Hand-over after the customer visit

The buyer supplies a large garden-tool manufacturer and renews its terms with them every year. They want a wire-free robotic lawn mower for private gardens that also finishes the lawn's edges. Their present range needs a buried wire, and owners still edge by hand. They plan 60,000 a year. Because of the yearly talks, bearings, seals and screws must be standard sizes that more than one source can deliver.

What it must do:
- Mow 1,000 m² within a ten-hour day, running 90 minutes on a charge. Battery system 18 V.
- Find its place under trees and beside house walls, with nothing installed in the garden but the dock.
- Cut at any height from 35 to 70 mm, set without tools.
- Leave no strip wider than 30 mm along a wall.
- Climb 20 degrees of slope and a 20 mm step.
- Pass a lane 800 mm wide.
- Feel an obstacle that it touches, and stop.
- Stop its cutters within 2 s when the stop control is pressed or the mower is lifted (IEC 60335-2-107).

Limits:
- At most 700 mm long and 350 mm high, to fit the dock's roof.
- At most 15 kg, so one person can carry it.
- Outdoors all season, hosed clean from below: IP56.

Dock, already in production: two spring contacts close on the mower's sides, 180 mm apart and 245.5 mm above the ground. They deliver 21 V at 3 A. The mower drives in nose first.

Owners change cutters and battery themselves, so neither job may open the sealed electronics.

The maker has moulding, sheet-metal, machining and assembly halls. Regular suppliers cover castings, forgings, extrusions, sintered and turned parts, springs, rubber, foam, glass, textiles, circuit boards, motors and cells.

**Design reasoning**

**What the slope and the step ask of the wheels**

I plan for 13 kg, or 127 N, with about two thirds on the drive wheels. On 20 degrees the slope pulls back with 44 N, and soft turf adds about 13 N. That is 57 N at a wheel radius of 110 mm, or 3.1 N m a wheel. Each gearmotor gives 3.5 N m rated and 7 N m peak. At 43 rpm the mower runs at 0.5 m/s.

The drive wheels stand at the rear, because a climb moves weight onto them. Front drive would lose grip just when it is needed. Two casters carry the nose, so the mower turns on the spot.

The step sizes the casters. Pushing both 92 mm casters up 20 mm takes 42 N × 38/26 = 61 N, or 3.4 N m a wheel. Casters of 60 mm would need 42 × 28/10 = 118 N, more than the tyres can grip.

For jolts I take twice the mower's weight on one wheel, 260 N. The drive wheel's centre lies 26.5 mm outside the middle of the outer 6001 bearing, so the 12 mm shaft sees 6.9 N m, or 41 MPa.

**Seeing over its own back**

A satellite receiver fails under trees and beside walls, and cameras alone fail at dusk. I choose a 360 degree LiDAR. Its dome stands over the tail and tops out at 304 mm. The dome is free from 280 mm up, 14 mm above the stop button, the highest thing ahead of the cowl. A fisheye camera and a depth sensor in the raised head look for low obstacles.

The same head carries the dock's two contact rails, 180 mm apart.

**Cutting up to the wall**

A disc with three swinging razor blades cuts a 220 mm circle between casters and drive wheels. Swinging blades give way to a stone; a rigid bar would pass the blow to the shaft. The 60 W motor drives it directly at 2,250 rpm, so the tips run at 26 m/s.

The body is 200 mm wide on each side of centre, so the disc alone leaves a 90 mm strip. Moving the disc outward would bring steel blades to where feet are. Instead a nylon-line trimmer works in a pod on the left. Its spindle stands 205 mm from centre and the line reaches 75 mm, so the tip passes 1 mm outside the brush's back, the outermost stiff part. The trimmer's arm yields 12 degrees inward against a spring when it is pushed. Line cuts toes too, so a stiff guard must cover it from above and, on its open sides, reach below it and stand outside its circle even when pushed in; it eats into the 30 mm strip and must pass a foot probe.

**A cutting height that moves through a sealed floor**

Raising the whole chassis would mean lifting 127 N and moving the drives. Raising only the deck means about 12 N. The deck slides on two 8 mm rods in LM8LUU bearings, moved by an M8 screw beside the motor. A 400 rpm gearmotor through 18 and 38 teeth gives 400 × 18/38 × 1.25 = 237 mm a minute, so the 50 mm stroke takes 13 s. The thread's lead angle is about 3 degrees, so it holds without power.

The nut lifts the deck from below and leaves it 15 mm of free upward travel. Five skids on the blade shield ride up a stone and take the deck with them. A rubber bellows closes the floor round the motor cup.

**Keeping water out and heat down**

Tub and lid form one sealed box. A 4 mm silicone cord lies in a 2.8 mm groove, squeezed by 30 per cent under 16 screws. Screws whose holes open into the box have O-rings. A membrane breather levels the pressure.

The computer's 6 W leave through a 24 mm square pad, 1 mm thick: 6 × 0.001/(3 × 0.000576) = 3.5 K. An aluminium plate takes the heat to fins under the slotted cowl.

**Three ways to stop**

The stop button is a lever on two trunnions, so a press anywhere turns it alike. Two magnets hold two Hall channels on; a press or a broken lead switches off. It does not latch, so the controller holds the stop until the start key is pressed.

When the nose is lifted, the caster stems drop 8 mm and their magnets leave two sensors.

For collisions only the front skirt moves, by 13 mm. A floating top would shift the sensors and the dock rails. Stopping from 43 rpm, or 0.495 m/s, takes 12.5 mm if both wheels brake at 7 N m, which is 127 N at the ground. Turf won't hold that, as it needs a grip of 1.5, so at full speed the skirt reaches its stop and the obstacle takes the rest of the blow. The skirt needs a longer stroke, sized for the grip of wet turf, as slowing down helps only before what the sensors see.

**Shapes for 60,000 a year**

Nearly all large pieces are injection moulded, with 1.5 degrees of draft on most walls and 0.6 on ribs. Tub and lid are glass-filled PP with 3.5 mm walls. Shell, cover and head are ASA for the sun. The skirt is plain PP, which takes knocks. The axle housings are glass-filled nylon, bored after moulding because two bearings and a seal must share one axis.

The heat plate is die cast. The wheel hubs are sintered, since a flatted bore and a hexagon press straight. Caster rods are bent from 8 mm C45 bar. Blades are stamped, hardened and ground. Gaskets, keypad film and display lens are cut from sheet.

Motors, LiDAR, camera modules, computer and battery are bought.

**Leads that move, and the order of building**

The blade motor's lead has a loop for 65 mm of deck travel. The trimmer's lead joins by one M12 plug outside the box. The leads from the nose run along the lid's walls in combs.

Axles, bellows, deck and lift go into the tub first, then boards, skirt and casters. The top is built and wired on its lid at the bench, and joins the drive board by five plugs on service loops. Battery, disc, trimmer and wheels follow from outside.

For service, each blade has one screw, the line spool one, and the battery hatch four. None of them opens the sealed box.

**Against the brief**

- 1,000 m² a day: to be tested. One charge covers 0.2 m × 0.5 m/s × 5,400 s = 540 m² before turns, and three runs in ten hours leave 2.75 h for each of two charges. At 3 A the pack's 5.2 Ah take 1.7 h, plus the taper near 21 V, which is to be measured.
- 90 minutes at 18 V: to be tested. The pack holds 94 Wh, so the mean draw must stay at 62 W. Full load on all drives would empty it far sooner.
- Finding its place: to be tested.
- Cutting height: met at the disc, 30 to 80 mm by motor, without tools; missed at the trimmer, which cuts only at 66 mm.
- Wall strip: to be tested, as the line's guard, bristles and steering add to the geometry.
- Slope: torque met, 3.1 of 3.5 N m; grip to be tested.
- Step: torque met, 3.4 of 7 N m peak; it needs a grip of 0.72, to be tested on wet turf and with the trimmer at its lowest.
- Lane: met, 574 of 800 mm over the bristles.
- Feeling obstacles: touch met for upright ones at the front, which push the skirt first, but stopping within its 13 mm is missed at full speed; touch missed at the pod, at the tail, from the side and for anything that touches only above or below the skirt. Shell, top cover, cowl, tail panel, pod and the line's guard must float round the fixed head and LiDAR on springs and sensors; for the rest, lost headway on the LiDAR must stop the mower, and how soon it does is to be tested.
- Cutters stopped in 2 s: to be tested. The disc's roughly 0.0008 kg m² at 236 rad/s needs about 0.1 N m. Missed for a lift at the tail alone, which leaves the casters down. That floating cover must also stop them when pulled up, from every grip at the tail. The model below has none of the changes asked for here, and must not be released without this cover, the skirt's longer stroke, the line's guard, the headway stop and the trimmer's lift.
- Length and height: met, 600 of 700 mm and 304 of 350 mm.
- Mass: not shown yet. The planned 13 kg leaves 2 kg for the changes asked for here; both must be added up piece by piece.
- IP56: to be tested.
- Dock: met, rails at 245.5 mm and 180 mm apart.
- Standard parts: met for bearings; missed for our own blade screws, the left-hand spool screw, and our own gaskets, key mat and bellows. I'd ask the buyer whether two makers for each, working to our drawings, will do. The other fastening screws and seals are standard. The LiDAR and computer tie us to their makers.
- Owner service: met, with one screw a blade, one for the spool and four for the battery hatch, all outside the sealed box.

One miss and one trade-off remain at the edge. The line cuts at a fixed 66 mm, so the edge stands higher than a short lawn. The trimmer needs its own lift, 31 mm down and 4 mm up, which must take the guard and the line's knife along and keep the line clear of the left caster. It costs a motor and ground clearance: the spool cap, now 52 mm up, comes down to 21 mm. A 20 mm strip between line and disc waits for the next pass.

design.py (build123d, millimetres) builds the pieces and their assembly, and ends with product, the parts list, where each made piece names the folder of its shop programs. Its other words: bodies: what moves as one, the first standing still; joins: how the copies of a body hold; joints: a tree, each at 0 in the pose drawn; stops: copies that meet at the end of a range; couples: gears, screws, belts and cables; followers: pushed along until they touch; rolls: how it runs on the floor; springs: their two ends; cables: drawn only; order: each copy with the way it comes from, and how far; show: about six seconds of the product at work; along: threaded on before the wire is fixed; slings: cloth or cord fast to two bodies; yearly: how many are made in a year; spec: the ratings, loads, sizes and flows of such a product; drives: what moves each axis; tools: tool points with their payload. Part 1 of 5:

FILE: design.py
"""Wire-free robotic lawn mower with a 360 degree LiDAR and an edge trimmer.

It drives toward -y; its left, with the trimmer, is +x; the drive axle lies over the origin.
The large mouldings of the body share that origin. Outlines are lists of (x, y, corner radius).
"""

import functools
import math

from build123d import *


SIDES = (-1, 1)  # right, left


def tan(degrees):
    return math.tan(math.radians(degrees))


def polar(radius, degrees, x=0, y=0):
    return x + radius * math.cos(math.radians(degrees)), y + radius * math.sin(math.radians(degrees))


def circle_of(radius, count, start=0, x=0, y=0):
    return [polar(radius, start + 360 * k / count, x, y) for k in range(count)]


def hexagon(across):
    return circle_of(across / math.sqrt(3), 6)


def pairs(*places):
    """Each place on the right and on the left."""
    return [(side * x, *rest) for x, *rest in places for side in SIDES]


def both(half):
    """A whole outline from the corners of its left half, front to rear."""
    return [*half, *[(-x, *rest) for x, *rest in reversed(half) if x]]


def oblong(width, length, radius=0, x=0, y=0):
    return [(x + i * width / 2, y + j * length / 2, radius) for i, j in ((1, -1), (1, 1), (-1, 1), (-1, -1))]


# ---------------------------------------------------------------- mouldings and screws

WALL, THIN, HULL, RIB = 3, 2.5, 3.5, 2
DRAFT, RIB_DRAFT, SHUT_OFF = 1.5, 0.6, 3  # SHUT_OFF: the lean of an edge at which the mould's halves shut on each other
CORNER, ROOT, SMALL_ROOT = 1.5, 1.2, 0.8  # inside radii, about half the wall or rib that they root
SEAM, GATE_RELIEF = 0.4, 0.7  # GATE_RELIEF: room for the stub of a gate
BIG, SMALL = 4.2, 2.9  # thread-forming screws ST4.2 and ST2.9
PILOT = {BIG: 3.3, SMALL: 2.3}
CLEAR = {BIG: 4.6, SMALL: 3.3, 3: 3.4, 4: 4.5}
TOWER_BORE, TOWER_WALL = 10, 2.2
K5, GLUE_PLAY = 0.008, 0.03  # a shaft that is pressed into a bearing, over size; one that is bonded in, under size
MAGNET_D, GRIP = 6, 0.048  # GRIP: what a pressed moulding is tight by, a side

# ---------------------------------------------------------------- white shell

AXLE_Z, WHEEL_R, ARCH_R = 110, 110, 124
SPLIT_Z, TAIL_Z, ARCH_END_Z = 133.5, 157, 148
NOSE_PIVOT = (-170, 60)  # the sections of the nose fan out from this y, z
HOOD = [  # y and z of the centre line, drop to the shoulder, half width at the shoulder, slope of the shoulder
    (-456, 108, 14, 142, 1.9), (-431, 143, 13, 141, 1.75), (-405, 176, 16, 141, 1.62), (-379, 198, 16, 140, 1.55),
    (-345, 217, 15, 137, 1.3), (-305, 231, 11, 134, 1.03), (-250, 243, 7, 132, 0.73), (-170, 250, 2.5, 129, 0.44),
    (-80, 252, -0.5, 126, 0.35), (20, 251, -2.5, 122, 0.3), (100, 248.5, -4, 117, 0.34), (175, 245, -5.5, 112, 0.45)]
HOOD_HALF, HOOD_FLAT, HOOD_BLEND = 205, 0.55, 7
PLAN_LOW, PLAN_HIGH = 120, 260  # heights of the two plans between which the walls lean
ENDS = ([(60, -431.5, 500), (143, -420, 22), (200, -292, 0), (200, 52, 0), (120, 151, 4), (106, 151, 3), (99, 146, 4)],
        [(60, -426.5, 500), (139, -415, 22), (196, -290, 0), (196, 44, 0), (113, 148.8, 4), (106.5, 148.8, 3), (99.5, 141.5, 4)])
FLANKS = ([(184, -470, 0), (185, -150, 500), (136, 170, 0), (-134, 170, 0), (-178, -170, 700), (-185, -470, 0)],
          [(171, -470, 0), (172, -100, 500), (131, 170, 0), (-120, 170, 0), (-157, -170, 700), (-172, -470, 0)])
FLARE = [(0, 0), (138, 0, 6), (162, -15, 90), (215, -36), (215, -70), (0, -70)]  # the lip of the right wheel arch
FLARE_X, FLARE_YAW = 167, 10.8
LONG_ARCH = [(-339, SPLIT_Z), (-308, 164), (-259, 192), (-203, 211), (-131, 224), (-62, 232), (0, 234), (45, 227), (83, 205), (106, 177), (118, ARCH_END_Z)]
TOP_OPENING = both([(79, -378.5, 60), (132, -358, 12), (118, -270, 500), (113, 10, 900), (103, 135, 34)])
SHELL_BOSSES = pairs((62, -401, 160), (128, -165, 226), (124, 68, 230))  # x, y, tip

# ---------------------------------------------------------------- skirt and rear panel

SKIRT_LOW, SKIRT_TOP = 63, 132
SKIRT = [  # x, y at the lower edge; x, y, z at the crease; x, y at the top; blend
    (102, -449, 102, -445, 113, 98, -425, 12), (140, -445, 138, -442, 88, 126, -421, 7), (162, -436, 160, -434, 88, 144, -415, 9),
    (196, -342, 194, -342, 88, 180, -333, 6), (198, -192, 196, -192, 88, 183, -192, 0), (198.5, -172, 196, -172, 101, 184, -172, 0),
    (200, -90, 197.5, -90, 101, 190, -90, 0)]
SKIRT_RIGHT_END = [(-104, 40), (-106, 101), (-124, 101), (-132, 150), (-60, 150), (-60, 40)]
SKIRT_LEFT_END = -342
NOTCH = [(-128, 60), (-106, 79, 12), (106, 79, 12), (128, 60), (128, 40), (-128, 40)]
FLUTE_ZONE = [(-131, 58), (-96, 100, 14), (96, 100, 14), (131, 58)]
FLUTE_PITCH, FLUTE_WIDE, FLUTE_DEEP, FLUTES = 5.6, 2, 0.9, 45
COMB_PITCH, COMB_FINS, COMB_LOW, COMB_THICK, COMB_BACK = 24, 9, 65, 3.4, -423
BUMPER_PEGS, BUMPER_SLOTS = [*pairs((95, -402)), (-158, -165)], (9, 11, 9)  # the two slots on the right guide; the left one leaves room for shrinkage and heat
BUMPER_TRAVEL, BUMPER_PEG_D, BUMPER_WASHER = 13, 8.4, (5.3, 15, 1)
BUMPER_SPRING_X, BUMPER_SPRING_Z, BUMPER_LUG_Y = 22, 138.5, -412
BUMPER_MAGNETS, BUMPER_MAGNET, MAGNET_ARM_Z = pairs((66, -374)), (10, 3), 114.6  # under their sensors: 13 mT at rest, 2 mT at the end of the stroke

LINER_X, LINER_R, LINER_LOW, LINER_SEAT, LINER_FEET = 134, 122, 154, 162, [(117, -84), (117, 12)]
LINER_EDGES = {"right": (185, 142), "left": (157, 141)}  # how far the roof reaches out at its front and rear end

TAIL_PLANS = {  # height: half outline
    TAIL_Z - SEAM: [(131, 20, 0), (131, 130, 10), (118, 150.5, 4), (106.5, 150.5, 3), (99, 144.7, 4)],
    117: [(129, 20, 0), (129, 128, 10), (116, 149, 4), (106, 149, 3), (99, 143.5, 4)],
    104: [(128, 20, 0), (128, 116, 10), (115, 135, 4), (105.5, 135, 3), (99, 133, 4)],
    82: [(126, 20, 0), (126, 114, 10), (114, 133, 4), (105, 133, 3), (99, 131, 4)]}
TAIL_FLOOR, TAIL_FRONT, TAIL_SIDE_TOP = 82, 58, 143
TAIL_TOWERS, TAIL_TOWER_TOP = pairs((113, 72), (113, 104)), 131
FINGER_PITCH, FINGERS, FINGER_LOW = 28, 8, 55
LABEL_FIELD = oblong(186, 24, 5, 0, 136)

# ---------------------------------------------------------------- top cover, head and cowl

HEAD_TOP, HEAD_HALF, HEAD_LIP, HEAD_REAR = 257, 76.5, 1.5, -9
HEAD_PLAN = both([(30, -405, 300), (HEAD_HALF + HEAD_LIP, -401, 5), (HEAD_HALF + HEAD_LIP, HEAD_REAR, 1)])
HEAD_SIDE = [(-399, HEAD_TOP - THIN), (-372, 192), (-355, 200), (-310, 220), (-272, 233), (-200, 242), (-24.5, 246), (-24.5, HEAD_TOP - THIN)]
HEAD_BOSSES = pairs((58, -305), (51, -222), (51, -105), (51, -35))
RAIL_Y, RAIL_Z, RAIL_LONG, RAIL_THICK, RAIL_OUT = -354, 245.5, 86, 1.2, 90
RAIL_HOLDER, RAIL_HOLDER_OUT, RAIL_TANG = oblong(92, 10, 3, RAIL_Y + 1, RAIL_Z), 85, (34, 15)
RAIL_STRIP = oblong(58, 8, 2, RAIL_Y - 5, RAIL_Z - 8.5)
RAIL_SCREW_X, RAIL_SCREW_Y, RAIL_TAB = 67.5, (-12, 12), (9.5, 12)  # the tab is DIN 46244 9.5 x 1.2
RAIL_TIP_ROOM = 0.8  # the rail screws' pilots go this far into the roof, so that no tip bears on it
STOP_Y, STOP_TOP, STOP_PLAY = -252, 266, 0.6
STOP_PLAN = oblong(86, 44, 9, 0, STOP_Y)
STOP_COLLAR_Z, STOP_FOOT, STOP_LOW, STOP_SPRING_X = 248, 246, 239, 27
STOP_PIVOT_Y, STOP_SWING, STOP_ARM_X, TRUNNION_D, STOP_REST_Y = -322, 3, 43.3, 4, -231  # the button is a lever, so a press anywhere on it turns it alike
STOP_SCREWS, STOP_SEAT = pairs((51.5, STOP_PIVOT_Y - 5.2)), STOP_FOOT - TRUNNION_D / 2 - 0.1  # their washers keep the trunnions in the notches
STOP_BACK, STOP_MAGNETS, STOP_MAGNET_Z = -228, (-10, 10), 243.3  # each gives its sensor 17 mT at rest, and none after 3 of its 4.9 mm of travel
PANEL_PLAN, PANEL_Z = oblong(78, 72, 4, 0, -187), 254
DISPLAY_Y, DISPLAY, LENS_LAP, LENS_THICK = -197, (52, 22), 3, 1
LENS_PLAN = oblong(*[size + 2 * LENS_LAP for size in DISPLAY], 2, 0, DISPLAY_Y)
KEYS, KEY_D = [(x, -167) for x in (-21, 0, 21)], 10  # start, home, power
KEY_SWITCH_HIGH, KEY_GAP, DRAINS = 5, 0.3, (-30, 30)
RAIN_PINS, RAIN_WELL = pairs((8, -133)), oblong(30, 13, 6, 0, -133)
RAIN_BOSS_D, RAIN_BOSS_LOW, RAIN_BORE = 6.4, 251.5, 3.3  # epoxy bonds and seals each pin in a boss under the well
HATCH_LINE = oblong(90, 88, 6, 0, -72)
ROUNDEL_Y, ROUNDEL_D = -335, 46
PANEL_BOARD_Z, PANEL_SCREWS = 238, pairs((35, -217), (35, -143))
PANEL_ROOM, PANEL_WALL, PANEL_SLOT = oblong(87, 201, 5, 0, -126.7), 2.4, (-18, -47)  # this wall stands on a gasket and makes the panel's room part of the sealed chassis

FACE_FOOT, FACE_LEAN, FACE_LOW, FACE_Y = 198, 12, 190, -378  # the face passes FACE_Y at the height FACE_FOOT
WINDOW, FACE_SEAM_X, BEZEL = oblong(84, 50, 3, 0, 226), 45, (28, 24, 8)
LENS_Z, CAMERA_X, DEPTH_X = 227, -18, (6.5, 21.5)
CHEEK_COLUMNS, CHEEK_ROWS, CHEEK_PITCH, CHEEK_HOLE, CHEEK_START, CHEEK_SKEW = 7, 8, (3.1, 4.2), 1.8, (51.5, 210), -0.35
FACE_FEET, FACE_SEAT = pairs((48, -352)), 191
CHEEK_X = 60  # the loudspeaker stands behind the right cheek and the aerial behind the left

VENT = [(84, -364, 3), (121, -351, 5), (111, -280, 200), (103, -190, 0.5), (84, -270, 200)]
VENT_DEEP, VENT_PITCH, VENT_SLOT, VENT_ROWS, VENT_FIRST = 0.8, 5.5, 2, 12, -347
COVER_BOSSES = pairs((90, -268, 214), (91, -150, 231), (91, -45, 231))  # x, y, tip
TRAY_BOSSES = pairs((70, 88))
LIDAR_Y, DOME_R, DOME_TOP = 56, 29, 304
TRAY_Z = 242.5  # the cowl's seat
COWL = [  # height, half width, front, rear, corner
    (TRAY_Z, 88, -16, 131, 30), (253, 86, -15, 129, 33), (262, 75, -11, 119, 44), (269, 59, -2, 108, 48), (274, 42, 13, 98, 38)]
COLLAR_R, COLLAR_TOP, LIDAR_NECK_D = 38, 279, 66
GRILLE_FOOT, GRILLE_HEAD = (HEAD_REAR + 1, HEAD_TOP), (19, 278)  # y, z
GRILLE_SLOTS, GRILLE_PITCH, GRILLE_SLOT, GRILLE_HALF = 19, 6, 3, 62
COWL_GROOVES, COWL_GROOVE_STEP, COWL_GROOVE = 65, 4, (1.2, 0.3)  # they fan out from the collar; width and depth
COWL_SCREWS, COWL_GATE_X = pairs((68, 22), (40, 112)), 20

# ---------------------------------------------------------------- wheels and casters

WHEEL_X, TREAD_WIDE, TREAD_R, RIM_R = 141, 50, 96, 91.5
LUGS, LUG_ROOT, LUG_TIP, LUG_EDGE, LUG_FOOT = 18, 15, 2, 7, 21
PAD_LONG, PAD_WIDE, PAD_HIGH, PAD_IN = 12, 34, 3.5, 4
CAP_R, CAP_CROWN, CAP_RIM, CAP_FOOT, CAP_SECTOR = 87, 57.5, 54.5, 38, 60
WHEEL_PHASE, CAP_TURN = 52.5, 10
CAP_HOOK_R, CAP_HOOKS, HOOK_WIDE = 76, 3, 16
HUB_FROM, HUB_SEAT, HUB_WEB, HUB_TO, WHEEL_SHAFT_D, WHEEL_FLAT = 12, 15, 32, 36, 12, 10.5  # along the axle
HUB_HEX, HUB_COLLAR_D, WHEEL_WASHER = 19, 30, (8.4, 24, 2)
CASTER_R, CASTER_WIDE, CASTER_RIM_R = 46, 52, 37
CASTER_X, CASTER_Y, TRAIL = 121, -360, 20
STEM_Y = CASTER_Y + TRAIL
ROD_D, ROD_BEND, ROD_OUT, ROD_OVER, STEM_TOP, CASTER_DROP = 8, 12, 39, 101, 166, 8
ROD_THREAD, RETAINER = 13, 1.3  # M8; the height of a push-on retainer
CASTER_HOOK_R, CASTER_SEAM_R, CASTER_SEAT_R, CASTER_TREAD, CASTER_BEARINGS, AXLE_END = 21, 14, 38.5, 21.5, (-9, 16), 20

# ---------------------------------------------------------------- trimmer

POD_X = 161
POD = [(-338, 80, 0), (-335, 128, 30), (-275, 181, 110), (-185, 207, 150), (-123, 205, 26), (-119, 80, 0)]  # y, z
POD_STEPS = [(POD_X, 0, 0), (190, 1.5, 4), (208, 5, 14), (222, 14, 26), (231, 26, 32)]  # x, how far the outline has drawn in, and its nose has drawn back
POD_FACE = (230, 225)  # x of the outer face at its foot and 90 higher
GRILLE = [(-296, 104, 6), (-180, 104, 6), (-180, 170, 12), (-245, 163, 60), (-290, 134, 20)]
SLAT_PITCH, SLAT_GAP, SLAT_ANGLE, GRILLE_SUNK = 10, 4.5, 52, 0.7
BASE_Z = 89
TUFT_ROWS, TUFT_COLUMNS, TUFT_D, TUFT_LONG = [(88 + 7 * k, 11 - 1.2 * k) for k in range(4)], [-210.5 + 7 * k for k in range(6)], 4.5, 100  # z and rise; y
BRUSH_X, BRUSH_THICK, TUFT_HOLE, TUFT_DEEP = 279, 5.8, 3, 4.6  # the tufts are stapled in blind holes, and spread above them
FAN_X, FAN_Y, FAN_R, FAN_TUFT_D, FAN_TUFT_LONG = 166, (-134.5, -130, -125.5), 28, 3.5, 54
FAN_ANGLES = [range(5, 66, 12), range(11, 60, 12), range(5, 66, 12)]

# the trimmer's works
SPINDLE, TRIMMER_PIVOT, TRIMMER_SWING = (205, -218), (205, -273), 12
ARM_Z, ARM_HUB_TOP, ARM_COLLAR_D, ARM_SPRING, ARM_LUG_X = 96, 113, 14, (-250, 108), 193
SLOT_PLAY = 0.3
TRIMMER_MOTOR_D, TRIMMER_MOTOR_LONG, TRIMMER_SHAFT_D, TRIMMER_SCREWS = 36, 52, 5, circle_of(12.5, 3, 90)
LINE_HEAD_R, LINE_HEAD_TOP, LINE_HEAD_LOW, POST_D, POST_LOW = 27, 85, 57, 11, 60
SHAFT_COLLAR_D, SHAFT_SHOULDER_Z, SHAFT_SEAT_Z, SHAFT_GRIP, PAWL_KEEPER = 7, 80, 65.5, 0.04, (11.3, 16, 0.8)
SPOOL_R, SPOOL_TOP, SPOOL_LUGS, PAWL_TRAVEL, PAWL_SEAT, PAWL_NOSE, PAWL_LONG = 22, 75, 9, 3.4, 14, 19, 31
SPOOL_LUG, SPOOL_LUG_R, SPOOL_PHASE, PAWL_LOW, PAWL_TOOTH, PAWL_TEETH = (2.4, 2.2), 17.5, 177.6, 78.3, (2.4, 2), [(-17.2, 3.1), (-13.7, -3.1)]
LINE_D, LINE_Z, LINE_R = 1.6, 66, 75  # its tip passes the brush's back, and clears the shield when the arm gives way
BASE_PLAN = [(130, -250, 10), (109, -264, 6), (109, -282, 8), (152, -284, 10), (165, -296, 10), (178, -326, 6), (206, -326, 14), (231, -298, 8), (231, -217, 8),
             (BRUSH_X - BRUSH_THICK - 0.5, -217, 3), (BRUSH_X - BRUSH_THICK - 0.5, -169, 3), (231, -150, 20), (229, -119, 14), (109, -115, 8), (109, -131, 6), (130, -156, 10)]
BASE_TOWERS, BASE_TOWER_TOP, SPIGOT = [(119, -272), (148, -250), (148, -160), (119, -125)], 131, 2
PANEL_X, PANEL_FEET, PANEL_SEAT = POD_X - 3, [(169, -285), (169, -175)], 93
POD_TOWERS, POD_TOWER_X = [(-141, 126), (-150, 178), (-300, 122)], 188  # y, z
BRUSH_SCREWS, FAN_SCREWS = [(261, -206), (261, -184)], [(152, -141), (204, -141)]
KNIFE_X, KNIFE_Y, KNIFE_WIDE, KNIFE_LOW, KNIFE_SEAT, KNIFE_THICK = 209, -294.4, 16, 60, 82, 1  # under the pod's nose, with its edge toward the chassis
KNIFE_SCREWS = [(KNIFE_X + x, KNIFE_Y + 8.5) for x in (4, 12)]
KNIFE_GUARD = [(194, -306.5), (220.5, -306.5, 5), (229.5, -295.5, 4), (229.5, -291.5), (226.5, -291.5), (226.5, -294.4, 1), (219, -303.5, 2), (194, -303.5)]

# ---------------------------------------------------------------- chassis

TUB_HALF, TUB_FRONT, TUB_REAR, RIM_Z, FLOOR_Z, WELL_Z, WELL_FRONT = 104, -385, 112, 150, 116, 74, -59
FLANGE_Z = RIM_Z - WALL
TUB_PLAN = both([(92, TUB_FRONT, 24), (92, -312, 20), (TUB_HALF, -288, 24), (TUB_HALF, TUB_REAR, 16)])
TUB_FLANGE = [(110, -409, 12), (139, -375, 20), (139, -272, 10), (156, -262, 8), (156, -146, 8), (126, -128, 10), (126, 133, 14), (-126, 133, 14), (-126, -135, 10),
              (-168, -155, 6), (-168, -175, 6), (-139, -200, 14), (-139, -375, 20), (-110, -409, 12)]
LID_FLANGE = both([(76, -409, 10), (107, -380, 10), (128, -374, 4), (128, -352, 2), (107, -352, 2), (107, -322, 8), (124, -308, 8), (124, -185, 8), (139, -175, 5), (139, -155, 5), (124, -145, 8), (124, 50, 6), (135, 58, 4), (135, 78, 4), (124, 86, 6), (124, 132, 14)])
SEAL_D, SEAL_GROOVE, SEAL_DEEP = 4, 5.2, 2.8
LID_SCREWS = pairs((44, -398), (112, -303), (117, -252), (119, -148), (117, -102), (117, -48), (117, 44), (56, 124.5))
LID_STEP, LID_TOP = 178, 231
LID_NOSE = both([(130, -420, 0), (130, -189, 0), (68, -275, 12)])  # the lid is low here
PAD_X, PAD_HOLE_D, PAD_SCREWS, GASKET = 118, 50, [(y, AXLE_Z + z) for y in (-24, 24) for z in (-24, 24)], 1
GASKET_SHEET, FOAM_SHEET, FOAM_GAP = 1.2, 3, 2  # rubber is squeezed to GASKET, closed-cell foam to FOAM_GAP, which pads round the screws set
AXLE_X = PAD_X + GASKET
GEARBOX_D, GEARBOX_LONG, WHEEL_MOTOR_D, WHEEL_MOTOR_LONG, WHEEL_RATIO, GEARBOX_SCREWS = 48, 45, 42, 56, 76, circle_of(20.8, 4)
AXLE_BEARINGS, AXLE_SEAL, AXLE_LONG = (0.5, 16.5), 26, 33  # along the axle housing
AXLE_BORE, SEAL_BORE = 27.92, 26
TOWER_LOW = 116  # underside of the casters' bearing towers
TOWER_RIB = [(90, 19), (CASTER_X - 3, 10.5)]  # two splayed ribs brace each tower against a kerb: x and distance from the stem, at the wall and at the tower
LIFT_SENSORS, LIFT_SENSOR_Z, LIFT_SENSOR_HIGH = pairs((CASTER_X, -366)), 157.5, 11
BAY_Y, BAY_TOP, BATTERY_Z = 66, 121, 76
BAY_PLAN, BATTERY, BATTERY_PLUG, BATTERY_NECK = oblong(110, 70, 6, 0, BAY_Y), (108, 68, 42), oblong(24, 16, 3), oblong(20, 12, 3)
HATCH_PLAN, HATCH_SCREWS, HATCH_RIB = oblong(146, 84, 8, 0, BAY_Y), pairs((65, 42), (65, 90)), 9
DRIVE_BOARD, DRIVE_BOARD_AT, DRIVE_BOARD_HOLES = oblong(170, 110, 5, 0, -13), (0, 62, 142), pairs((48, -24), (48, 32))
SENSOR_BOARD, SENSOR_BOARD_AT, SENSOR_BOARD_HOLES = (160, 40), (0, -358, 125), pairs((50, 0))
PANEL_BOARD = oblong(80, 100, 3, 0, -174.2)
DRIVE_PLUGS = {"right wheel": (-68, -33), "blade": (-26, -33), "battery": (0, -32), "thermistor": (0, -19), "trimmer": (26, -33), "left wheel": (68, -33),
               "charge": (47, -36), "right lift": (-72, 35), "computer": (-28, 35), "panel": (0, 35), "sensors": (28, 35), "lift": (68, 35), "left lift": (78, 11)}
SENSOR_PLUG, PANEL_PLUGS = (62, 12), {"drive": (PANEL_SLOT[0], -130), "rain": (28, -130)}
BOARD_THICK, HALL_PLUG = 1.6, 28
GROMMET_HOLE, SMALL_GROMMET_HOLE, CABLE_D, LEAD_WIRE_D, LEAD_HOLES = 13, 7, 5, 3, circle_of(2.7, 4, 45)
LID_GROMMETS, BREATHER = pairs((16, -322, LID_STEP)), (68, 55)
HARNESS_X, HARNESS_Z, HARNESS_COMBS = 94, 192, (-178, -75)
TRIMMER_SOCKET, TRIMMER_LEAD, SOCKET_NECK, PLUG_OUT = (-232, 132), (-180, 132), (16, 15), 18  # y, z in the tub and in the side panel; M12 x 1 on an M16 x 1.5 neck with a flat
SOCKET_X = TUB_HALF - (RIM_Z - TRIMMER_SOCKET[1]) * tan(DRAFT)
SPREADER_Y, SPREADER_Z = 51, LID_TOP + FOAM_GAP
SPREADER_PLAN, SPREADER_OPENING = oblong(106, 106, 7, 0, SPREADER_Y), oblong(82, 84, 6, 0, SPREADER_Y)
SPREADER_SCREWS, LIDAR_SCREWS, COMPUTER_SCREWS = pairs((47, 5), (47, 97)), pairs((28, LIDAR_Y - 28), (28, LIDAR_Y + 28)), pairs((34, 17), (34, 67))
LIDAR_Z, COMPUTER_Z, CHIP_TOP, CHIP_Y, LIDAR_LEAD = 245, 224, 229, 42, (0, 86)
THERMAL_PAD, THERMAL_GAP = 1.3, 1
MODULE_Y, CAMERA_SCREWS, DEPTH_SCREWS = -368, [(CAMERA_X, LENS_Z + z) for z in (-14, 14)], [(sum(DEPTH_X) / 2, LENS_Z + z) for z in (-14, 14)]

# ---------------------------------------------------------------- cutting deck, at 80 mm cutting height

DECK_Y, CUT_Z, LIFT, FLOAT = -185, 80, 50, 15
BLADES, BLADE_PIVOT_R, BLADE_LONG, BLADE_WIDE, BLADE_THICK, BLADE_EYE, BLADE_HOLE, BLADE_BEVEL = 3, 86, 35, 18, 0.6, 11, 6.2, 15
SHOULDER_D, SHOULDER_LONG, BLADE_SCREW_HEAD, RELIEF_D, RELIEF_LONG = 6, 1.2, (10, 2.8), 3, 1.2
DISC_R, DISC_LOW, DISC_Z, DISC_SCREWS = 97, 81, 83, circle_of(14, 3, 60)
HUB_Z, HUB_R, HUB_FLANGE, HUB_BOSS_D, HUB_HIGH, HUB_PILOT_D, BLADE_SHAFT_D, SET_SCREW_Z = 86, 20, 7, 18, 13, 14, 8, 10
SHIELD_R, SHIELD_Z, SHIELD_LOW, SHIELD_SCREWS = 118, 96, 77, circle_of(31, 4)
SKIDS, SKID_LONG = range(250, 291, 10), 24
CUP_R, CUP_Z, CUP_FLANGE_Z = 40, 100.5, 186
LINEAR_Z, LINEAR_D, LINEAR_LONG, LINEAR_GROOVE, GROOVE_SPAN = 173.5, 15, 45, (14.3, 1.1), 32.8  # LM8LUU, pressed in as far as its circlip
EYE_LOW, EYE_TOP = LINEAR_Z + (LINEAR_LONG - GROOVE_SPAN) / 2, 200.5
HAT_R, HAT_Z, GUIDE_TOP = 10.8, LINEAR_Z + LINEAR_LONG + FLOAT + 0.5, 235.5  # the bridge's hats hold the rods' upper ends, and stand in the lid's domes
BLADE_MOTOR_D, BLADE_MOTOR_LONG, BLADE_MOTOR_SCREWS, BLADE_SHAFT_END = 52, 72, circle_of(18, 4, 45), DISC_Z - CUP_Z - WALL
MOTOR_SEAL = (45, 1.5, 1.15, 2.1)  # O-ring bore and cord; depth and width of its groove
PLATEAU_R, PLATEAU_Z, DECK_HOLE_R, RING_SCREWS = 68, 126, 58.5, circle_of(66, 8, 0)
BELLOWS_R, BELLOWS_FLANKS, BELLOWS_WALL, BELLOWS_TURN, BELLOWS_LIP, BELLOWS_RIM_R = (42, 57.6), 9, 0.8, 0.9, 2, 62.5  # 3 N stretch it to the lowest cut; the deck weighs 12 N
GUIDES, GUIDE_D, GUIDE_LOW, BUSH = pairs((64, -133)), 8, FLOOR_Z + WALL, (8, 10, 10)
BUSH_PLAY, BUSH_GRIP = 0.06, 0.08  # the trimmer's bushes close by their grip when they are pressed in, and keep this play on the pin
SCREW_Y, LEAD_D, LEAD_PITCH, JOURNAL_D = -102, 8, 1.25, 5
LEAD_SEAT_D, LEAD_END_PLAY = 16.15, 0.2  # both 625 bearings are pressed on the screw, and slip into tub and bridge
NUT_WAIST, NUT_LIP, NUT_SPAN, HOME_PRESS = 14, 4, 28, 1
BRIDGE_Z, GEAR_Z, GEAR_WIDE, MODULE, GEAR_TEETH, PINION_TEETH = 216, 222, 4, 1, 38, 18
LIFT_MOTOR_Y, LIFT_MOTOR_SCREWS, HOME_SWITCH = SCREW_Y + MODULE * (GEAR_TEETH + PINION_TEETH) / 2, pairs((8.5, 0)), (-24.5, -105)

# ---------------------------------------------------------------- shapes that many features share

ALONG_X = Plane.YZ  # sketch axes y, z; its height is x
ALONG_Y = Plane((0, 0, 0), x_dir=(1, 0, 0), z_dir=(0, -1, 0))  # sketch axes x, z; its height is -y


def inset(corners, by):
    """The outline (x, y, corner radius), moved inward."""
    spots = [Vector(*c[:2]) for c in corners]
    hand = math.copysign(1, sum(a.cross(b).Z for a, b in zip(spots, spots[1:] + spots[:1])))
    moved = []
    for k, spot in enumerate(spots):
        come, go = (spot - spots[k - 1]).normalized(), (spots[(k + 1) % len(spots)] - spot).normalized()
        spot = spot + Vector(0, 0, hand).cross(come + go) * (by / (1 + come.dot(go)))
        radius = corners[k][2] if len(corners[k]) > 2 else 0
        moved.append((spot.X, spot.Y, radius and max(radius - by * hand * math.copysign(1, come.cross(go).Z), 0.3)))
    return moved


def strokes(corners, z=0):
    """The lines (start, end) and arcs (start, middle, end) round corners (x, y, radius)."""
    spots, ends, runs = [Vector(c[0], c[1], z) for c in corners], [], []
    for k, spot in enumerate(spots):
        back, on = (spots[k - 1] - spot).normalized(), (spots[(k + 1) % len(spots)] - spot).normalized()
        radius, half = corners[k][2] if len(corners[k]) > 2 else 0, math.radians(back.get_angle(on)) / 2
        leg = radius / math.tan(half)
        ends.append((spot + back * leg, spot + (back + on).normalized() * (radius / math.sin(half) - radius), spot + on * leg) if radius else (spot,))
    for corner, following in zip(ends, ends[1:] + ends[:1]):
        runs += [corner] * (len(corner) == 3) + [(corner[-1], following[0])]
    return runs


def edge(run):
    return Edge.make_three_point_arc(*run) if len(run) == 3 else Edge.make_line(*run)


def outline(corners, z=0):
    return Wire([edge(run) for run in strokes(corners, z)])


def tapered(first, last):
    """The solid between two like outlines, with flat and conical walls."""
    faces = [Face(Wire([edge(run) for run in runs])) for runs in (first, last)]
    for a, b in zip(first, last):
        if len(a) == 2:
            faces.append(Face(Wire.make_polygon([*a, *b[::-1]])))
        elif (edge(a).arc_center - edge(b).arc_center).cross(Vector(0, 0, 1)).length < 1e-6:
            axis = Axis(edge(a).arc_center, (a[1] - a[0]).cross(a[2] - a[1]))
            faces.append(Face.revolve(Edge.make_line(a[0], b[0]), math.degrees(edge(a).length / edge(a).radius), axis))
        else:
            faces.append(Face.make_surface_from_curves(edge(a), edge(b)))
    return Solid(Shell(faces)).fix()


def blended(corners):
    """A closed line in space through corners (point, length of the blend on each side)."""
    edges, ends = [], []
    for k, (spot, leg) in enumerate(corners):
        back, on = corners[k - 1][0] - spot, corners[(k + 1) % len(corners)][0] - spot
        ends.append((spot + back.normalized() * leg, spot if leg else None, spot + on.normalized() * leg))
    for (start, middle, end), (following, *_) in zip(ends, ends[1:] + ends[:1]):
        if middle is not None:
            edges.append(Edge.make_bezier(start, middle, end))
        edges.append(Edge.make_line(end, following))
    return Wire(edges)


def prism(corners, z0, z1, draft=0.0, by=0.0, on=Plane.XY):
    """The outline, moved inward by `by`, drawn from z0 to z1; draft narrows it toward z1."""
    if not draft:
        return on.location * Solid.extrude(Face(outline(inset(corners, by), z0)), (0, 0, z1 - z0))
    return on.location * tapered(strokes(inset(corners, by), z0), strokes(inset(corners, by + abs(z1 - z0) * tan(draft)), z1))


def slab(x0, x1, y0, y1, z0, z1):
    return Solid.make_box(abs(x1 - x0), abs(y1 - y0), abs(z1 - z0), Plane((min(x0, x1), min(y0, y1), min(z0, z1))))


def peg(x, y, z0, z1, d, draft=0.0, on=Plane.XY):
    """A round peg or hole, d across at z0; draft narrows it toward z1."""
    foot, high = Plane((x, y, z0), x_dir=(1, 0, 0), z_dir=(0, 0, z1 - z0)), abs(z1 - z0)
    return on.location * (Solid.make_cone(d / 2, d / 2 - high * tan(draft), high, foot) if draft else Solid.make_cylinder(d / 2, high, foot))


def spun(profile, x=0, y=0, turn=360):
    """A profile (radius, z, corner radius) revolved about z."""
    return Pos(x, y) * Solid.revolve(Face(ALONG_Y.location * outline(profile)), turn, Axis.Z)


def rib(a, b, z0, z1, thick=RIB, on=Plane.XY):
    """A rib from a to b, with its root at z0."""
    side = Vector(a[1] - b[1], b[0] - a[0]).normalized() * thick / 2
    return prism([(a[0] - side.X, a[1] - side.Y), (b[0] - side.X, b[1] - side.Y), (b[0] + side.X, b[1] + side.Y), (a[0] + side.X, a[1] + side.Y)], z0, z1, RIB_DRAFT, on=on)


def frame(corners, z0, z1, thick=RIB):
    """A rib all round inside an outline, with its root at z0."""
    return prism(corners, z0, z1, RIB_DRAFT).cut(prism(corners, z0, z1, -RIB_DRAFT, by=thick))


def boss(x, y, tip, root, screw=BIG, on=Plane.XY):
    """A cored boss for a thread-forming screw that enters at its tip."""
    return peg(x, y, tip, root, 2 * screw, -RIB_DRAFT, on).cut(pilot(x, y, tip, root, screw, on))


def pilot(x, y, mouth, floor, screw=BIG, on=Plane.XY):
    return peg(x, y, mouth, floor, PILOT[screw], RIB_DRAFT, on)


def tower(x, y, top, foot, on=Plane.XY):
    """The outside of a hollow tower that carries a screw's head up to a boss."""
    return peg(x, y, top, foot, TOWER_BORE + 2 * TOWER_WALL, -DRAFT, on)


def tower_room(x, y, top, foot, on=Plane.XY):
    floor = top + math.copysign(WALL, foot - top)
    return [peg(x, y, floor, foot, TOWER_BORE, -DRAFT, on), peg(x, y, top, floor, CLEAR[BIG], on=on)]


def flatted(d, across, z0, z1, draft=0.0):
    """A shaft or bore with a flat toward +x."""
    return peg(0, 0, z0, z1, d, draft) & prism([(across - d / 2, -d), (across - d / 2, d), (-d, d), (-d, -d)], z0, z1, draft)


def blind_boss(x, y, mouth, end, screw=BIG):
    """The outside of a boss that is closed at its end, so that its screw opens no way into the chassis."""
    return peg(x, y, end, mouth, 2 * screw, -RIB_DRAFT)


def turned(shapes, count, start=0):
    """A polar pattern about z."""
    return [Rot(0, 0, start + 360 * k / count) * shape for k in range(count) for shape in shapes]


def mirrored(*shapes):
    """The features of the left side, and those of the right."""
    return [*shapes, *[shape.mirror(Plane.YZ) for shape in shapes]]


def cut(*shapes):
    add(list(shapes), mode=Mode.SUBTRACT)


def join(*shapes):
    add(list(shapes))


def inside_corners(part, least=4):
    """The edges at which two faces meet in a sharp inside corner, less the short ones at the tops of ribs and the floors of screw holes."""
    sides, corners = {}, ShapeList()
    for face in part.faces():
        for border in face.edges():
            sides.setdefault(border, []).append(face)
    for border, faces in sides.items():
        if len(faces) == 2 and border.length > least and not (border.geom_type == GeomType.CIRCLE and border.radius < 2):
            first, second = (face.normal_at(border @ 0.5) for face in faces)
            if first.cross(second).dot(border % 0.5) < -0.5:
                corners.append(border)
    return corners


def at_level(edges, *levels):
    """Those that lie flat at one of these heights."""
    return edges.filter_by(lambda e: any(all(abs((e @ along).Z - z) < 0.01 for along in (0, 0.5, 1)) for z in levels))


# ---------------------------------------------------------------- the skin


@functools.cache
def hood(depth=0.0):
    """All that lies under the hood and its shoulders, less `depth`."""
    feet = [Vector(0, max(y, NOSE_PIVOT[0]), NOSE_PIVOT[1]) for y, *_ in HOOD]
    rays = [Vector(0, y, z) - foot for (y, z, *_), foot in zip(HOOD, feet)]

    def spot(k, x, drop):
        return feet[k] + rays[k].normalized() * (rays[k].length - drop) + Vector(x, 0, 0)

    def sink(k, across, drop_of):
        run = [spot(n, 0, drop_of(HOOD[n])) for n in (max(k - 1, 0), k, min(k + 1, len(HOOD) - 1))]
        way = sum(((b - a).normalized() for a, b in zip(run, run[1:]) if a != b), Vector())
        return depth * math.hypot(1, across, way.dot(rays[k]) / way.cross(rays[k]).length)

    sections = []
    for k, (_, _, drop, half, slope) in enumerate(HOOD):
        fall = drop / (half * (1 - HOOD_FLAT))
        top, roll = sink(k, 0, lambda row: 0), sink(k, fall, lambda row: row[2])
        side = sink(k, slope, lambda row: row[2] + row[4] * (160 - row[3]))
        shift = (side - roll) / (slope - fall)
        left = [(HOOD_HALF, rays[k].length - 40, 0), (HOOD_HALF, drop + slope * (HOOD_HALF - half) + side, 0),
                (half - shift, drop + roll - fall * shift, HOOD_BLEND), (half * HOOD_FLAT, top, half * 0.34)]
        sections.append(blended([(spot(k, x, down), leg) for x, down, leg in both(left)]))
    return Solid.make_loft(sections)


def leaning(plans, depth, past=0.0):
    return Solid.make_loft([outline(inset(plan, depth), z) for plan, z in zip(plans, (PLAN_LOW - past, PLAN_HIGH + past))], ruled=True)


@functools.cache
def shell_body(depth=0.0):
    flare = Pos(-FLARE_X, 0, AXLE_Z) * Rot(0, 0, -FLARE_YAW) * Rot(0, DRAFT - 90, 0) * Rot(0, 0, 180) * spun([(0, -depth), *inset(FLARE, depth)[1:-1], (0, -70)])
    with BuildPart() as body:
        join(leaning(FLANKS, depth, 1), flare)
        add(leaning([both(plan) for plan in ENDS], depth), mode=Mode.INTERSECT)
        add(hood(depth), mode=Mode.INTERSECT)
    return body.part


def shell_underside(lift=0.0):
    """What lies under the shell's lower edge: a round arch on the right, a long one on the left."""
    front, rear = -math.sqrt(ARCH_R**2 - (SPLIT_Z - AXLE_Z) ** 2), LONG_ARCH[-1]
    arches = [Edge.make_three_point_arc((front, SPLIT_Z), (0, AXLE_Z + ARCH_R), rear), Edge.make_spline([Vector(*p) for p in LONG_ARCH])]
    halves = []
    for side, arch in zip(SIDES, arches):
        round_about = Wire.make_polygon([rear, (139, TAIL_Z), (260, TAIL_Z), (260, 20), (-540, 20), (-540, SPLIT_Z), arch @ 0], close=False)
        halves.append(Pos(0, 0, lift) * ALONG_X.location * Solid.extrude(Face(Wire([arch, *round_about.edges()])), (0, 0, side * 300)))
    return halves


def make_shell():
    with BuildPart() as shell:
        add(shell_body())
        cut(shell_body(WALL).cut(*[boss(x, y, tip, tip + 40) for x, y, tip in SHELL_BOSSES]))
        cut(*shell_underside(), prism(TOP_OPENING, 180, 270))
    return shell.part


def arch_liner(front, rear):
    """The dark well over a wheel, as for the left side."""
    with BuildPart() as liner:
        add(peg(0, AXLE_Z, LINER_X, front + 2, 2 * LINER_R, -1, ALONG_X))
        cut(peg(0, AXLE_Z, LINER_X + THIN, front + 2, 2 * (LINER_R - THIN), -1, ALONG_X))
        add(prism([(LINER_X, -LINER_R), (front, -LINER_R), (rear, LINER_R), (LINER_X, LINER_R)], LINER_LOW, 250), mode=Mode.INTERSECT)
        for x, y in LINER_FEET:
            join(prism(oblong(16, WALL, 0, y, LINER_SEAT + WALL / 2), LINER_X, x - 6, RIB_DRAFT, by=(x - LINER_X) * tan(RIB_DRAFT), on=ALONG_X))
            cut(prism([(x + 1.7, y - 1.65, 1.6), (x + 1.7, y + 1.65, 1.6), (x - 8, y + 1.9), (x - 8, y - 1.9)], LINER_SEAT - 1, LINER_SEAT + 5))
    return liner.part


def make_left_arch_liner():
    return arch_liner(*LINER_EDGES["left"])


def make_right_arch_liner():
    with BuildPart() as liner:
        add(arch_liner(*LINER_EDGES["right"]))
        mirror(about=Plane.YZ, mode=Mode.REPLACE)
    return liner.part


@functools.cache
def skirt_body(depth=0.0):
    levels = [[(x, y, SKIRT_LOW - depth, leg) for x, y, *_, leg in SKIRT], [(x, y, z - depth / 4, leg) for _, _, x, y, z, _, _, leg in SKIRT],
              [(x, y, SKIRT_TOP - depth, leg) for *_, x, y, leg in SKIRT]]
    wires = []
    for level, grow in zip(levels, (1, 1, 0.55)):
        corners = both(level)
        wires.append(blended([(Vector(x, y, z), leg) for (x, y, _), (_, _, z, leg) in zip(inset([c[:2] for c in corners], depth * grow), corners)]))
    return Solid.make_loft(wires, ruled=True)


def skirt_front(z):
    """y of the upright front of the skirt."""
    _, low, _, high, crease, *_ = SKIRT[0]
    return low + (high - low) * (z - SKIRT_LOW) / (crease - SKIRT_LOW)


def skirt_ends():
    return [prism(SKIRT_RIGHT_END, -220, 220, on=ALONG_X), prism([(SKIRT_LEFT_END + 1, 40), (SKIRT_LEFT_END - 1, 150), (-60, 150), (-60, 40)], 100, 220, on=ALONG_X)]


def comb_fins():
    fins = []
    for k in range(COMB_FINS):
        x, root = (k - COMB_FINS // 2) * COMB_PITCH, SKIRT_TOP - 1
        blade = prism([(skirt_front(COMB_LOW) + 3, COMB_LOW, 2), (COMB_BACK - 3, COMB_LOW, 4), (COMB_BACK, root), (COMB_BACK - 1, root), (skirt_front(112) + 1.5, 112), (skirt_front(80) + 1.5, 80)], x - 3, x + 3, on=ALONG_X)
        fins.append(blade & rib((x, -460), (x, -400), root + 1, COMB_LOW - 1, COMB_THICK))
    return fins


LEDGE_Y = TUB_FRONT + (RIM_Z - SKIRT_TOP) * tan(DRAFT) - BUMPER_TRAVEL  # this edge meets the tub's front wall and ends the stroke


def magnet_arm(x, y):
    """It carries a magnet under the tub's floor."""
    root, low, (d, high) = SKIRT_TOP - WALL + 0.5, MAGNET_ARM_Z - 7.5, BUMPER_MAGNET
    side = [(-415, root), (LEDGE_Y, root), (LEDGE_Y + 0.3, MAGNET_ARM_Z), (y, MAGNET_ARM_Z), (y - 0.2, low), (-404, low), (-414.8, root - 13)]
    arm = prism(side, x - 3, x + 3, on=ALONG_X) & rib((x, -430), (x, y + 10), root + 1, low - 1, 3)
    pocket = [(d / 2 - tight, MAGNET_ARM_Z - z) for tight, z in ((GRIP, high + 0.6), (GRIP, 0.6), (0.24, 0.35), (-0.1, 0))]
    return arm.fuse(peg(x, y, MAGNET_ARM_Z, low + 2, d + 4, DRAFT)).cut(spun([(0, pocket[0][1]), *pocket, (0, MAGNET_ARM_Z)], x, y))


def arm_relief(x, y):
    """The room over a magnet's arm, whose sides lean for the mould's halves to shut on."""
    front, back = LEDGE_Y + 0.3, y + 10
    return prism(oblong(18, back - front, 0, x, (front + back) / 2), MAGNET_ARM_Z, SKIRT_TOP + 1, -SHUT_OFF)


def spring_window(x, front, top):
    """The window through which the core forms the underside of a spring's peg."""
    return prism(oblong(6, 8.8, 0, x, BUMPER_LUG_Y), BUMPER_SPRING_Z, SKIRT_TOP - WALL, -SHUT_OFF) & slab(x - 5, x + 5, front, front + 10, SKIRT_TOP - WALL, top)

def make_skirt():
    ledge = [(-142, -120), (-142, -185, 8), (-168, -205, 8), (-166, -332, 20), (-137, -392, 10), (-112, -390, 6), (-88, -390, 3), (-84, LEDGE_Y, 3),
             (84, LEDGE_Y, 3), (88, -390, 3), (112, -390, 6), (137, -392, 10), (172, -332), (172, -120)]
    with BuildPart() as skirt:
        add(skirt_body())
        cut(skirt_body(WALL))
        cut(*skirt_ends(), prism(NOTCH, 400, 470, on=ALONG_Y), prism(ledge, SKIRT_TOP - 8, SKIRT_TOP + 1), slab(-143, 143, -130, -80, 100, 140))
        flutes = [slab(x - FLUTE_WIDE / 2, x + FLUTE_WIDE / 2, -460, -430, 55, 105) for x in ((k - FLUTES // 2) * FLUTE_PITCH for k in range(FLUTES))]
        cut(prism(FLUTE_ZONE, 435, 455, on=ALONG_Y).cut(skirt_body(FLUTE_DEEP)) & Compound(flutes))
        join(*comb_fins())
        long = BUMPER_TRAVEL + 1
        cut(*[prism(oblong(wide, BUMPER_PEG_D + long, 4.2, x, y - long / 2), SKIRT_TOP - 4, SKIRT_TOP + 1) for (x, y), wide in zip(BUMPER_PEGS, BUMPER_SLOTS)])
        cut(*[peg(x, y, SKIRT_TOP - 4, SKIRT_TOP + 1, 9) for x, y in LID_SCREWS[:2]])  # for the screwdriver
        join(rib((-84, -415), (84, -415), SKIRT_TOP - WALL + 0.5, SKIRT_TOP - 14))  # stiffens the ledge
        for x in (-BUMPER_SPRING_X, BUMPER_SPRING_X):  # spring seats
            join(prism(oblong(14, WALL, 0.5, x, BUMPER_LUG_Y - WALL / 2), SKIRT_TOP, BUMPER_SPRING_Z + 6, DRAFT), peg(x, BUMPER_SPRING_Z, -BUMPER_LUG_Y + 1, -BUMPER_LUG_Y - 4, 5.6, DRAFT, ALONG_Y))
            join(*[rib((x + dx, -425.5), (x + dx, LEDGE_Y - 1), SKIRT_TOP - WALL + 0.5, SKIRT_TOP - 14) for dx in (-6.5, 6.5)], rib((x, BUMPER_LUG_Y - 11), (x, BUMPER_LUG_Y - 1), SKIRT_TOP, BUMPER_SPRING_Z + 2))
            cut(spring_window(x, BUMPER_LUG_Y, SKIRT_TOP))
        join(*[magnet_arm(x, y) for x, y in BUMPER_MAGNETS])
        cut(*[arm_relief(x, y) for x, y in BUMPER_MAGNETS])
    return skirt.part


@functools.cache
def tail_body(depth=0.0):
    rises = (1, 0.4, 0.4, 1)
    return Solid.make_loft([outline(inset(both(half), depth), z + depth * rise) for (z, half), rise in zip(TAIL_PLANS.items(), rises)], ruled=True)


def tail_opening():
    return prism([(0, TAIL_FLOOR), (TAIL_FRONT, TAIL_FLOOR), (TAIL_FRONT + 1.5, TAIL_SIDE_TOP), (122, TAIL_SIDE_TOP), (141, TAIL_Z), (0, TAIL_Z)], -200, 200, on=ALONG_X)


def make_rear_panel():
    with BuildPart() as panel:
        add(tail_body())
        cut(tail_body(THIN).cut(*[tower(x, y, TAIL_TOWER_TOP, TAIL_FLOOR) for x, y in TAIL_TOWERS]))
        cut(*[room for x, y in TAIL_TOWERS for room in tower_room(x, y, TAIL_TOWER_TOP, TAIL_FLOOR)])
        cut(tail_opening())
        cut(prism(TUB_PLAN, TAIL_FLOOR - 1, TAIL_FLOOR + 4, by=1))
        cut(prism(LABEL_FIELD, -160, -140, on=ALONG_Y).cut(tail_body(0.5)))
        for k in range(FINGERS):
            x = (k - (FINGERS - 1) / 2) * FINGER_PITCH
            join(prism([(112, TAIL_FLOOR + 1), (114, FINGER_LOW, 3), (124, FINGER_LOW, 4), (130, TAIL_FLOOR + 1)], x - 3, x + 3, on=ALONG_X) & rib((x, 100), (x, 140), TAIL_FLOOR + 2, FINGER_LOW - 1, COMB_THICK))
            join(prism([(x - 9, TAIL_FLOOR + 1), (x, FINGER_LOW + 1), (x + 9, TAIL_FLOOR + 1)], -120, -114, on=ALONG_Y) & rib((x - 12, 117), (x + 12, 117), TAIL_FLOOR + 2, FINGER_LOW))  # gusset
        cut(*[peg(x, y, TAIL_FLOOR - 1, TAIL_FLOOR + THIN, 9) for x, y in LID_SCREWS[-2:]])  # for the screwdriver
    return panel.part


def cowl_plan(row, depth=0.0):
    _, half, front, rear, corner = row
    return inset(oblong(2 * half, rear - front, corner, 0, (front + rear) / 2), depth)


def tray(depth=0.0):
    return prism(cowl_plan(COWL[0]), TRAY_Z - depth, 270, -DRAFT, by=-SEAM - depth)


def vent_slots():
    slots = []
    for k in range(VENT_ROWS):
        y, outer = VENT_FIRST + k * VENT_PITCH, 116 - 0.75 * k
        middle = 96 + 0.5 * k
        slots += [prism([(a, y + (a - 88) * 0.2), (b, y + (b - 88) * 0.2), (b, y + (b - 88) * 0.2 + VENT_SLOT), (a, y + (a - 88) * 0.2 + VENT_SLOT)], 190, 250) for a, b in ((87.5, middle - 1.5), (middle + 1.5, outer))]
    return slots


def cover_room():
    """The room under the top cover, round its tray."""
    with BuildPart() as room:
        add(hood(THIN))
        cut(tray(THIN))
        fillet(room.edges(Select.NEW).filter_by_position(Axis.Z, TRAY_Z, HEAD_TOP).filter_by(lambda e: e.length > 12), ROOT)
    return room.part


def make_top_cover():
    with BuildPart() as cover:
        add(prism(TOP_OPENING, 180, 270, by=SEAM) & hood())
        cut(tray(), cover_room().cut(*[boss(x, y, tip, tip + 36) for x, y, tip in COVER_BOSSES]))
        fillet(at_level(inside_corners(cover.part), TRAY_Z), SEAM)  # the cowl stands on the flat beside it
        cut(slab(-HEAD_HALF - SEAM, HEAD_HALF + SEAM, -400, -24, 170, 270), prism(SPREADER_PLAN, 230, 250, by=-1.5))
        join(*[peg(x, y, TRAY_Z, end, 2 * BIG + 0.4, RIB_DRAFT) for x, y in TRAY_BOSSES for end in (LID_TOP, TRAY_Z + 4)])
        cut(*[pilot(x, y, LID_TOP, TRAY_Z + 4) for x, y in TRAY_BOSSES])
        cut(*[vent.cut(hood(VENT_DEEP)) for vent in mirrored(prism(VENT, 185, 260))])
        cut(*mirrored(*vent_slots()))
        cut(*[peg(x, y, TRAY_Z - 4, TRAY_Z + 1, CLEAR[SMALL]) for x, y in COWL_SCREWS])
        cut(prism(oblong(9, 4, 0.5, COWL_GATE_X, COWL[0][3] - 1.8), TRAY_Z + 0.5, TRAY_Z - GATE_RELIEF, DRAFT))  # under the cowl's gate
    return cover.part


def tang_slot(x0, x1):
    half = RAIL_TANG[0] / 2 + 0.1
    return slab(x0, x1, RAIL_Y - half, RAIL_Y + half, RAIL_Z - RAIL_THICK / 2, RAIL_Z + RAIL_THICK / 2)


def stop_bearing():
    """Two notched ribs and a boss, for the left trunnion of the stop button."""
    under, (x, y), half = HEAD_TOP - THIN, STOP_SCREWS[1], TRUNNION_D / 2 + 0.1
    ribs = [rib((at, start), (at, STOP_PIVOT_Y + 5), under, STOP_SEAT, 2.4) for at, start in ((STOP_ARM_X + 2.9, STOP_PIVOT_Y - 5), (x, y + 2))]
    notch = [(STOP_PIVOT_Y + across, z, radius) for across, z, radius in ((half, STOP_SEAT, 0), (half, STOP_FOOT + half, 2), (-half, STOP_FOOT + half, 2), (-half, STOP_SEAT, 0))]
    return [part.cut(prism(notch, STOP_ARM_X, x + 5, on=ALONG_X)) for part in ribs] + [boss(x, y, STOP_SEAT, under, SMALL)]


def make_head_housing():
    under = HEAD_TOP - THIN
    with BuildPart() as head:
        add(prism(HEAD_PLAN, under, HEAD_TOP, 8))
        side = prism(HEAD_SIDE, HEAD_HALF - 4, HEAD_HALF, on=ALONG_X).cut(prism(oblong(2 * (HEAD_HALF - WALL), 900), under + 1, 180, -RIB_DRAFT))
        floor = prism(PANEL_ROOM, under, PANEL_Z - THIN, by=PANEL_WALL / 2) & prism(oblong(120, 120, 0, 0, PANEL_PLAN[1][1] + THIN - 60), under, PANEL_Z - THIN, DRAFT)
        join(*mirrored(side), frame(PANEL_ROOM, under, LID_TOP + FOAM_GAP, PANEL_WALL), floor, *[boss(x, y, LID_TOP, under) for x, y in HEAD_BOSSES])
        join(*[boss(x, y, PANEL_BOARD_Z + BOARD_THICK, under, SMALL) for x, y in PANEL_SCREWS], *[peg(x, y, RAIN_BOSS_LOW, under, RAIN_BOSS_D, -DRAFT) for x, y in RAIN_PINS])
        join(*mirrored(*[boss(RAIL_SCREW_X, RAIL_Y + y, RAIL_Z + RAIL_THICK / 2, under, SMALL) for y in RAIL_SCREW_Y]))
        fillet(inside_corners(head.part).filter_by_position(Axis.X, 1 - HEAD_HALF, HEAD_HALF - 1), ROOT)
        with BuildPart() as well:  # the stop button's well, on a patch of the roof
            join(prism(STOP_PLAN, under, STOP_COLLAR_Z, DRAFT, by=-STOP_PLAY - THIN), prism(STOP_PLAN, under, under + 1, by=-6))
            fillet(at_level(inside_corners(well.part), under), ROOT)
        join(prism(oblong(82, 5, 0, 0, STOP_BACK - 0.8), under, STOP_COLLAR_Z, DRAFT))
        join(*mirrored(prism(RAIL_HOLDER, HEAD_HALF - 1, RAIL_HOLDER_OUT, 14, on=ALONG_X), prism(RAIL_STRIP, HEAD_HALF - 1, HEAD_HALF + 1.4, 30, on=ALONG_X)))
        cut(*mirrored(slab(HEAD_HALF, RAIL_OUT, RAIL_Y - RAIL_LONG / 2, RAIL_Y + RAIL_LONG / 2, RAIL_Z - RAIL_THICK / 2, RAIL_Z + RAIL_THICK / 2), tang_slot(HEAD_HALF - 4, RAIL_OUT)))
        join(*mirrored(*stop_bearing()))
        cut(*mirrored(*[pilot(RAIL_SCREW_X, RAIL_Y + y, RAIL_Z + RAIL_THICK / 2, under + RAIL_TIP_ROOM, SMALL) for y in RAIL_SCREW_Y]))
        cut(prism(STOP_PLAN, STOP_COLLAR_Z, HEAD_TOP, -RIB_DRAFT, by=-STOP_PLAY), prism(PANEL_PLAN, PANEL_Z, HEAD_TOP, -20))
        cut(*[prism(oblong(2.5, 12, 0, x, STOP_BACK + 2), PANEL_Z, HEAD_TOP, -5) for x in DRAINS])  # the panel's recess drains past the stop button
        cut(prism(oblong(*DISPLAY, 1, 0, DISPLAY_Y), PANEL_Z - THIN, PANEL_Z), *[peg(x, y, PANEL_Z - THIN, PANEL_Z, KEY_D + 0.6) for x, y in KEYS])
        cut(prism(LENS_PLAN, PANEL_Z - LENS_THICK - 0.08, PANEL_Z, by=-0.2))  # with room for the adhesive
        cut(prism(RAIN_WELL, HEAD_TOP - 0.8, HEAD_TOP, -20), *[peg(x, y, RAIN_BOSS_LOW, HEAD_TOP, RAIN_BORE, RIB_DRAFT) for x, y in RAIN_PINS])
        cut(prism(HATCH_LINE, HEAD_TOP - 0.4, HEAD_TOP).cut(prism(HATCH_LINE, HEAD_TOP - 1, HEAD_TOP + 1, by=1)))
        cut(spun([(ROUNDEL_D / 2 + across, HEAD_TOP - deep) for across, deep in ((-0.6, 0), (-0.3, 0.3), (0.3, 0.3), (0.6, 0))], 0, ROUNDEL_Y))
    return head.part


def face_plate(corners, front, back):
    """An outline (x, z) between two depths behind the leaning front of the head."""
    def y(z, depth):
        return FACE_Y - (z - FACE_FOOT) * tan(FACE_LEAN) + depth

    return prism(corners, 340, 410, on=ALONG_Y) & prism([(y(180, front), 180), (y(180, back), 180), (y(260, back), 260), (y(260, front), 260)], -90, 90, on=ALONG_X)


def cheek_holes():
    return pairs(*[(CHEEK_START[0] + i * CHEEK_PITCH[0] + j * CHEEK_SKEW, CHEEK_START[1] + j * CHEEK_PITCH[1]) for i in range(CHEEK_COLUMNS) for j in range(CHEEK_ROWS)])


def make_head_face():
    half, top = HEAD_HALF - WALL - 0.2, HEAD_TOP - THIN - 0.2
    with BuildPart() as face:
        add(face_plate([(-half, FACE_LOW), (half, FACE_LOW), (half, top, ROOT - 0.2), (-half, top, ROOT - 0.2)], 0, WALL))
        cut(face_plate(inset(WINDOW, -0.3), -1, 1.68))  # with room for the adhesive
        cut(face_plate(oblong(2 * GATE_RELIEF, 6, 0, WINDOW[0][0], LENS_Z), -1, 1.68))  # beside the window's gate
        cut(face_plate(oblong(*BEZEL, CAMERA_X, LENS_Z), -1, 1.95), *[face_plate(oblong(1, 70, 0, side * FACE_SEAM_X, LENS_Z - 5), -1, 0.6) for side in SIDES])
        cut(*[peg(x, z, 370, 400, CHEEK_HOLE, on=ALONG_Y) for x, z in cheek_holes()])
        cut(peg(CAMERA_X, LENS_Z, 370, 400, 19, on=ALONG_Y), *[peg(x, LENS_Z, 370, 400, 10, on=ALONG_Y) for x in DEPTH_X])
        for x, z in CAMERA_SCREWS + DEPTH_SCREWS:
            join(boss(x, z, -MODULE_Y, 392, SMALL, ALONG_Y).cut(face_plate(WINDOW, -12, WALL - 0.5)))
        for x, y in FACE_FEET:
            join(prism(oblong(16, WALL, 0, x, FACE_SEAT + WALL / 2), 374.5, -y - 7, RIB_DRAFT, by=-(374.5 + y) * tan(RIB_DRAFT), on=ALONG_Y))
            cut(prism([(x - 1.65, y - 1.7, 1.6), (x + 1.65, y - 1.7, 1.6), (x + 1.9, y + 9), (x - 1.9, y + 9)], FACE_LOW - 1, FACE_LOW + 5))
    return face.part


def make_window():
    with BuildPart() as window:
        add(face_plate(WINDOW, 0, 1.6))
    return window.part


@functools.cache
def cowl_body(depth=0.0):
    (y0, z0), (y1, z1) = GRILLE_FOOT, GRILLE_HEAD
    slope, sink = (z1 - z0) / (y1 - y0), depth * math.hypot(y1 - y0, z1 - z0) / (y1 - y0)
    steps = [(1, -1), (1, 0.25), (0.6, 0.85), (0.35, 0.95), (0.3, 0.95)]  # how the wall's thickness splits into width and height
    with BuildPart() as body:
        add(Solid.make_loft([outline(cowl_plan(row, depth * across), row[0] - depth * abs(down)) for row, (across, down) in zip(COWL, steps)]))
        join(spun([(0, 262), (COLLAR_R + 4 - depth, 262), (COLLAR_R + 3 - depth, 272 - depth / 2), (COLLAR_R - depth * 0.8, COLLAR_TOP - depth), (0, COLLAR_TOP - depth)], 0, LIDAR_Y))
        front = y0 + depth
        cut(prism([(-30, 230), (front - 0.6, 230), (front, z0 + slope * depth - sink), (y1 + 10, z1 + slope * 10 - sink), (-30, 300)], -100, 100, on=ALONG_X))
    return body.part


def grille_slots():
    slots = []
    for k in range(GRILLE_SLOTS):
        x = (k - GRILLE_SLOTS // 2) * GRILLE_PITCH
        reach = (GRILLE_HEAD[0] - GRILLE_FOOT[0] - 8) * (1 - (x / GRILLE_HALF) ** 2)
        slots.append(slab(x - GRILLE_SLOT / 2, x + GRILLE_SLOT / 2, GRILLE_FOOT[0] + 3.5, GRILLE_FOOT[0] + 3.5 + reach, 250, 290))
    return slots
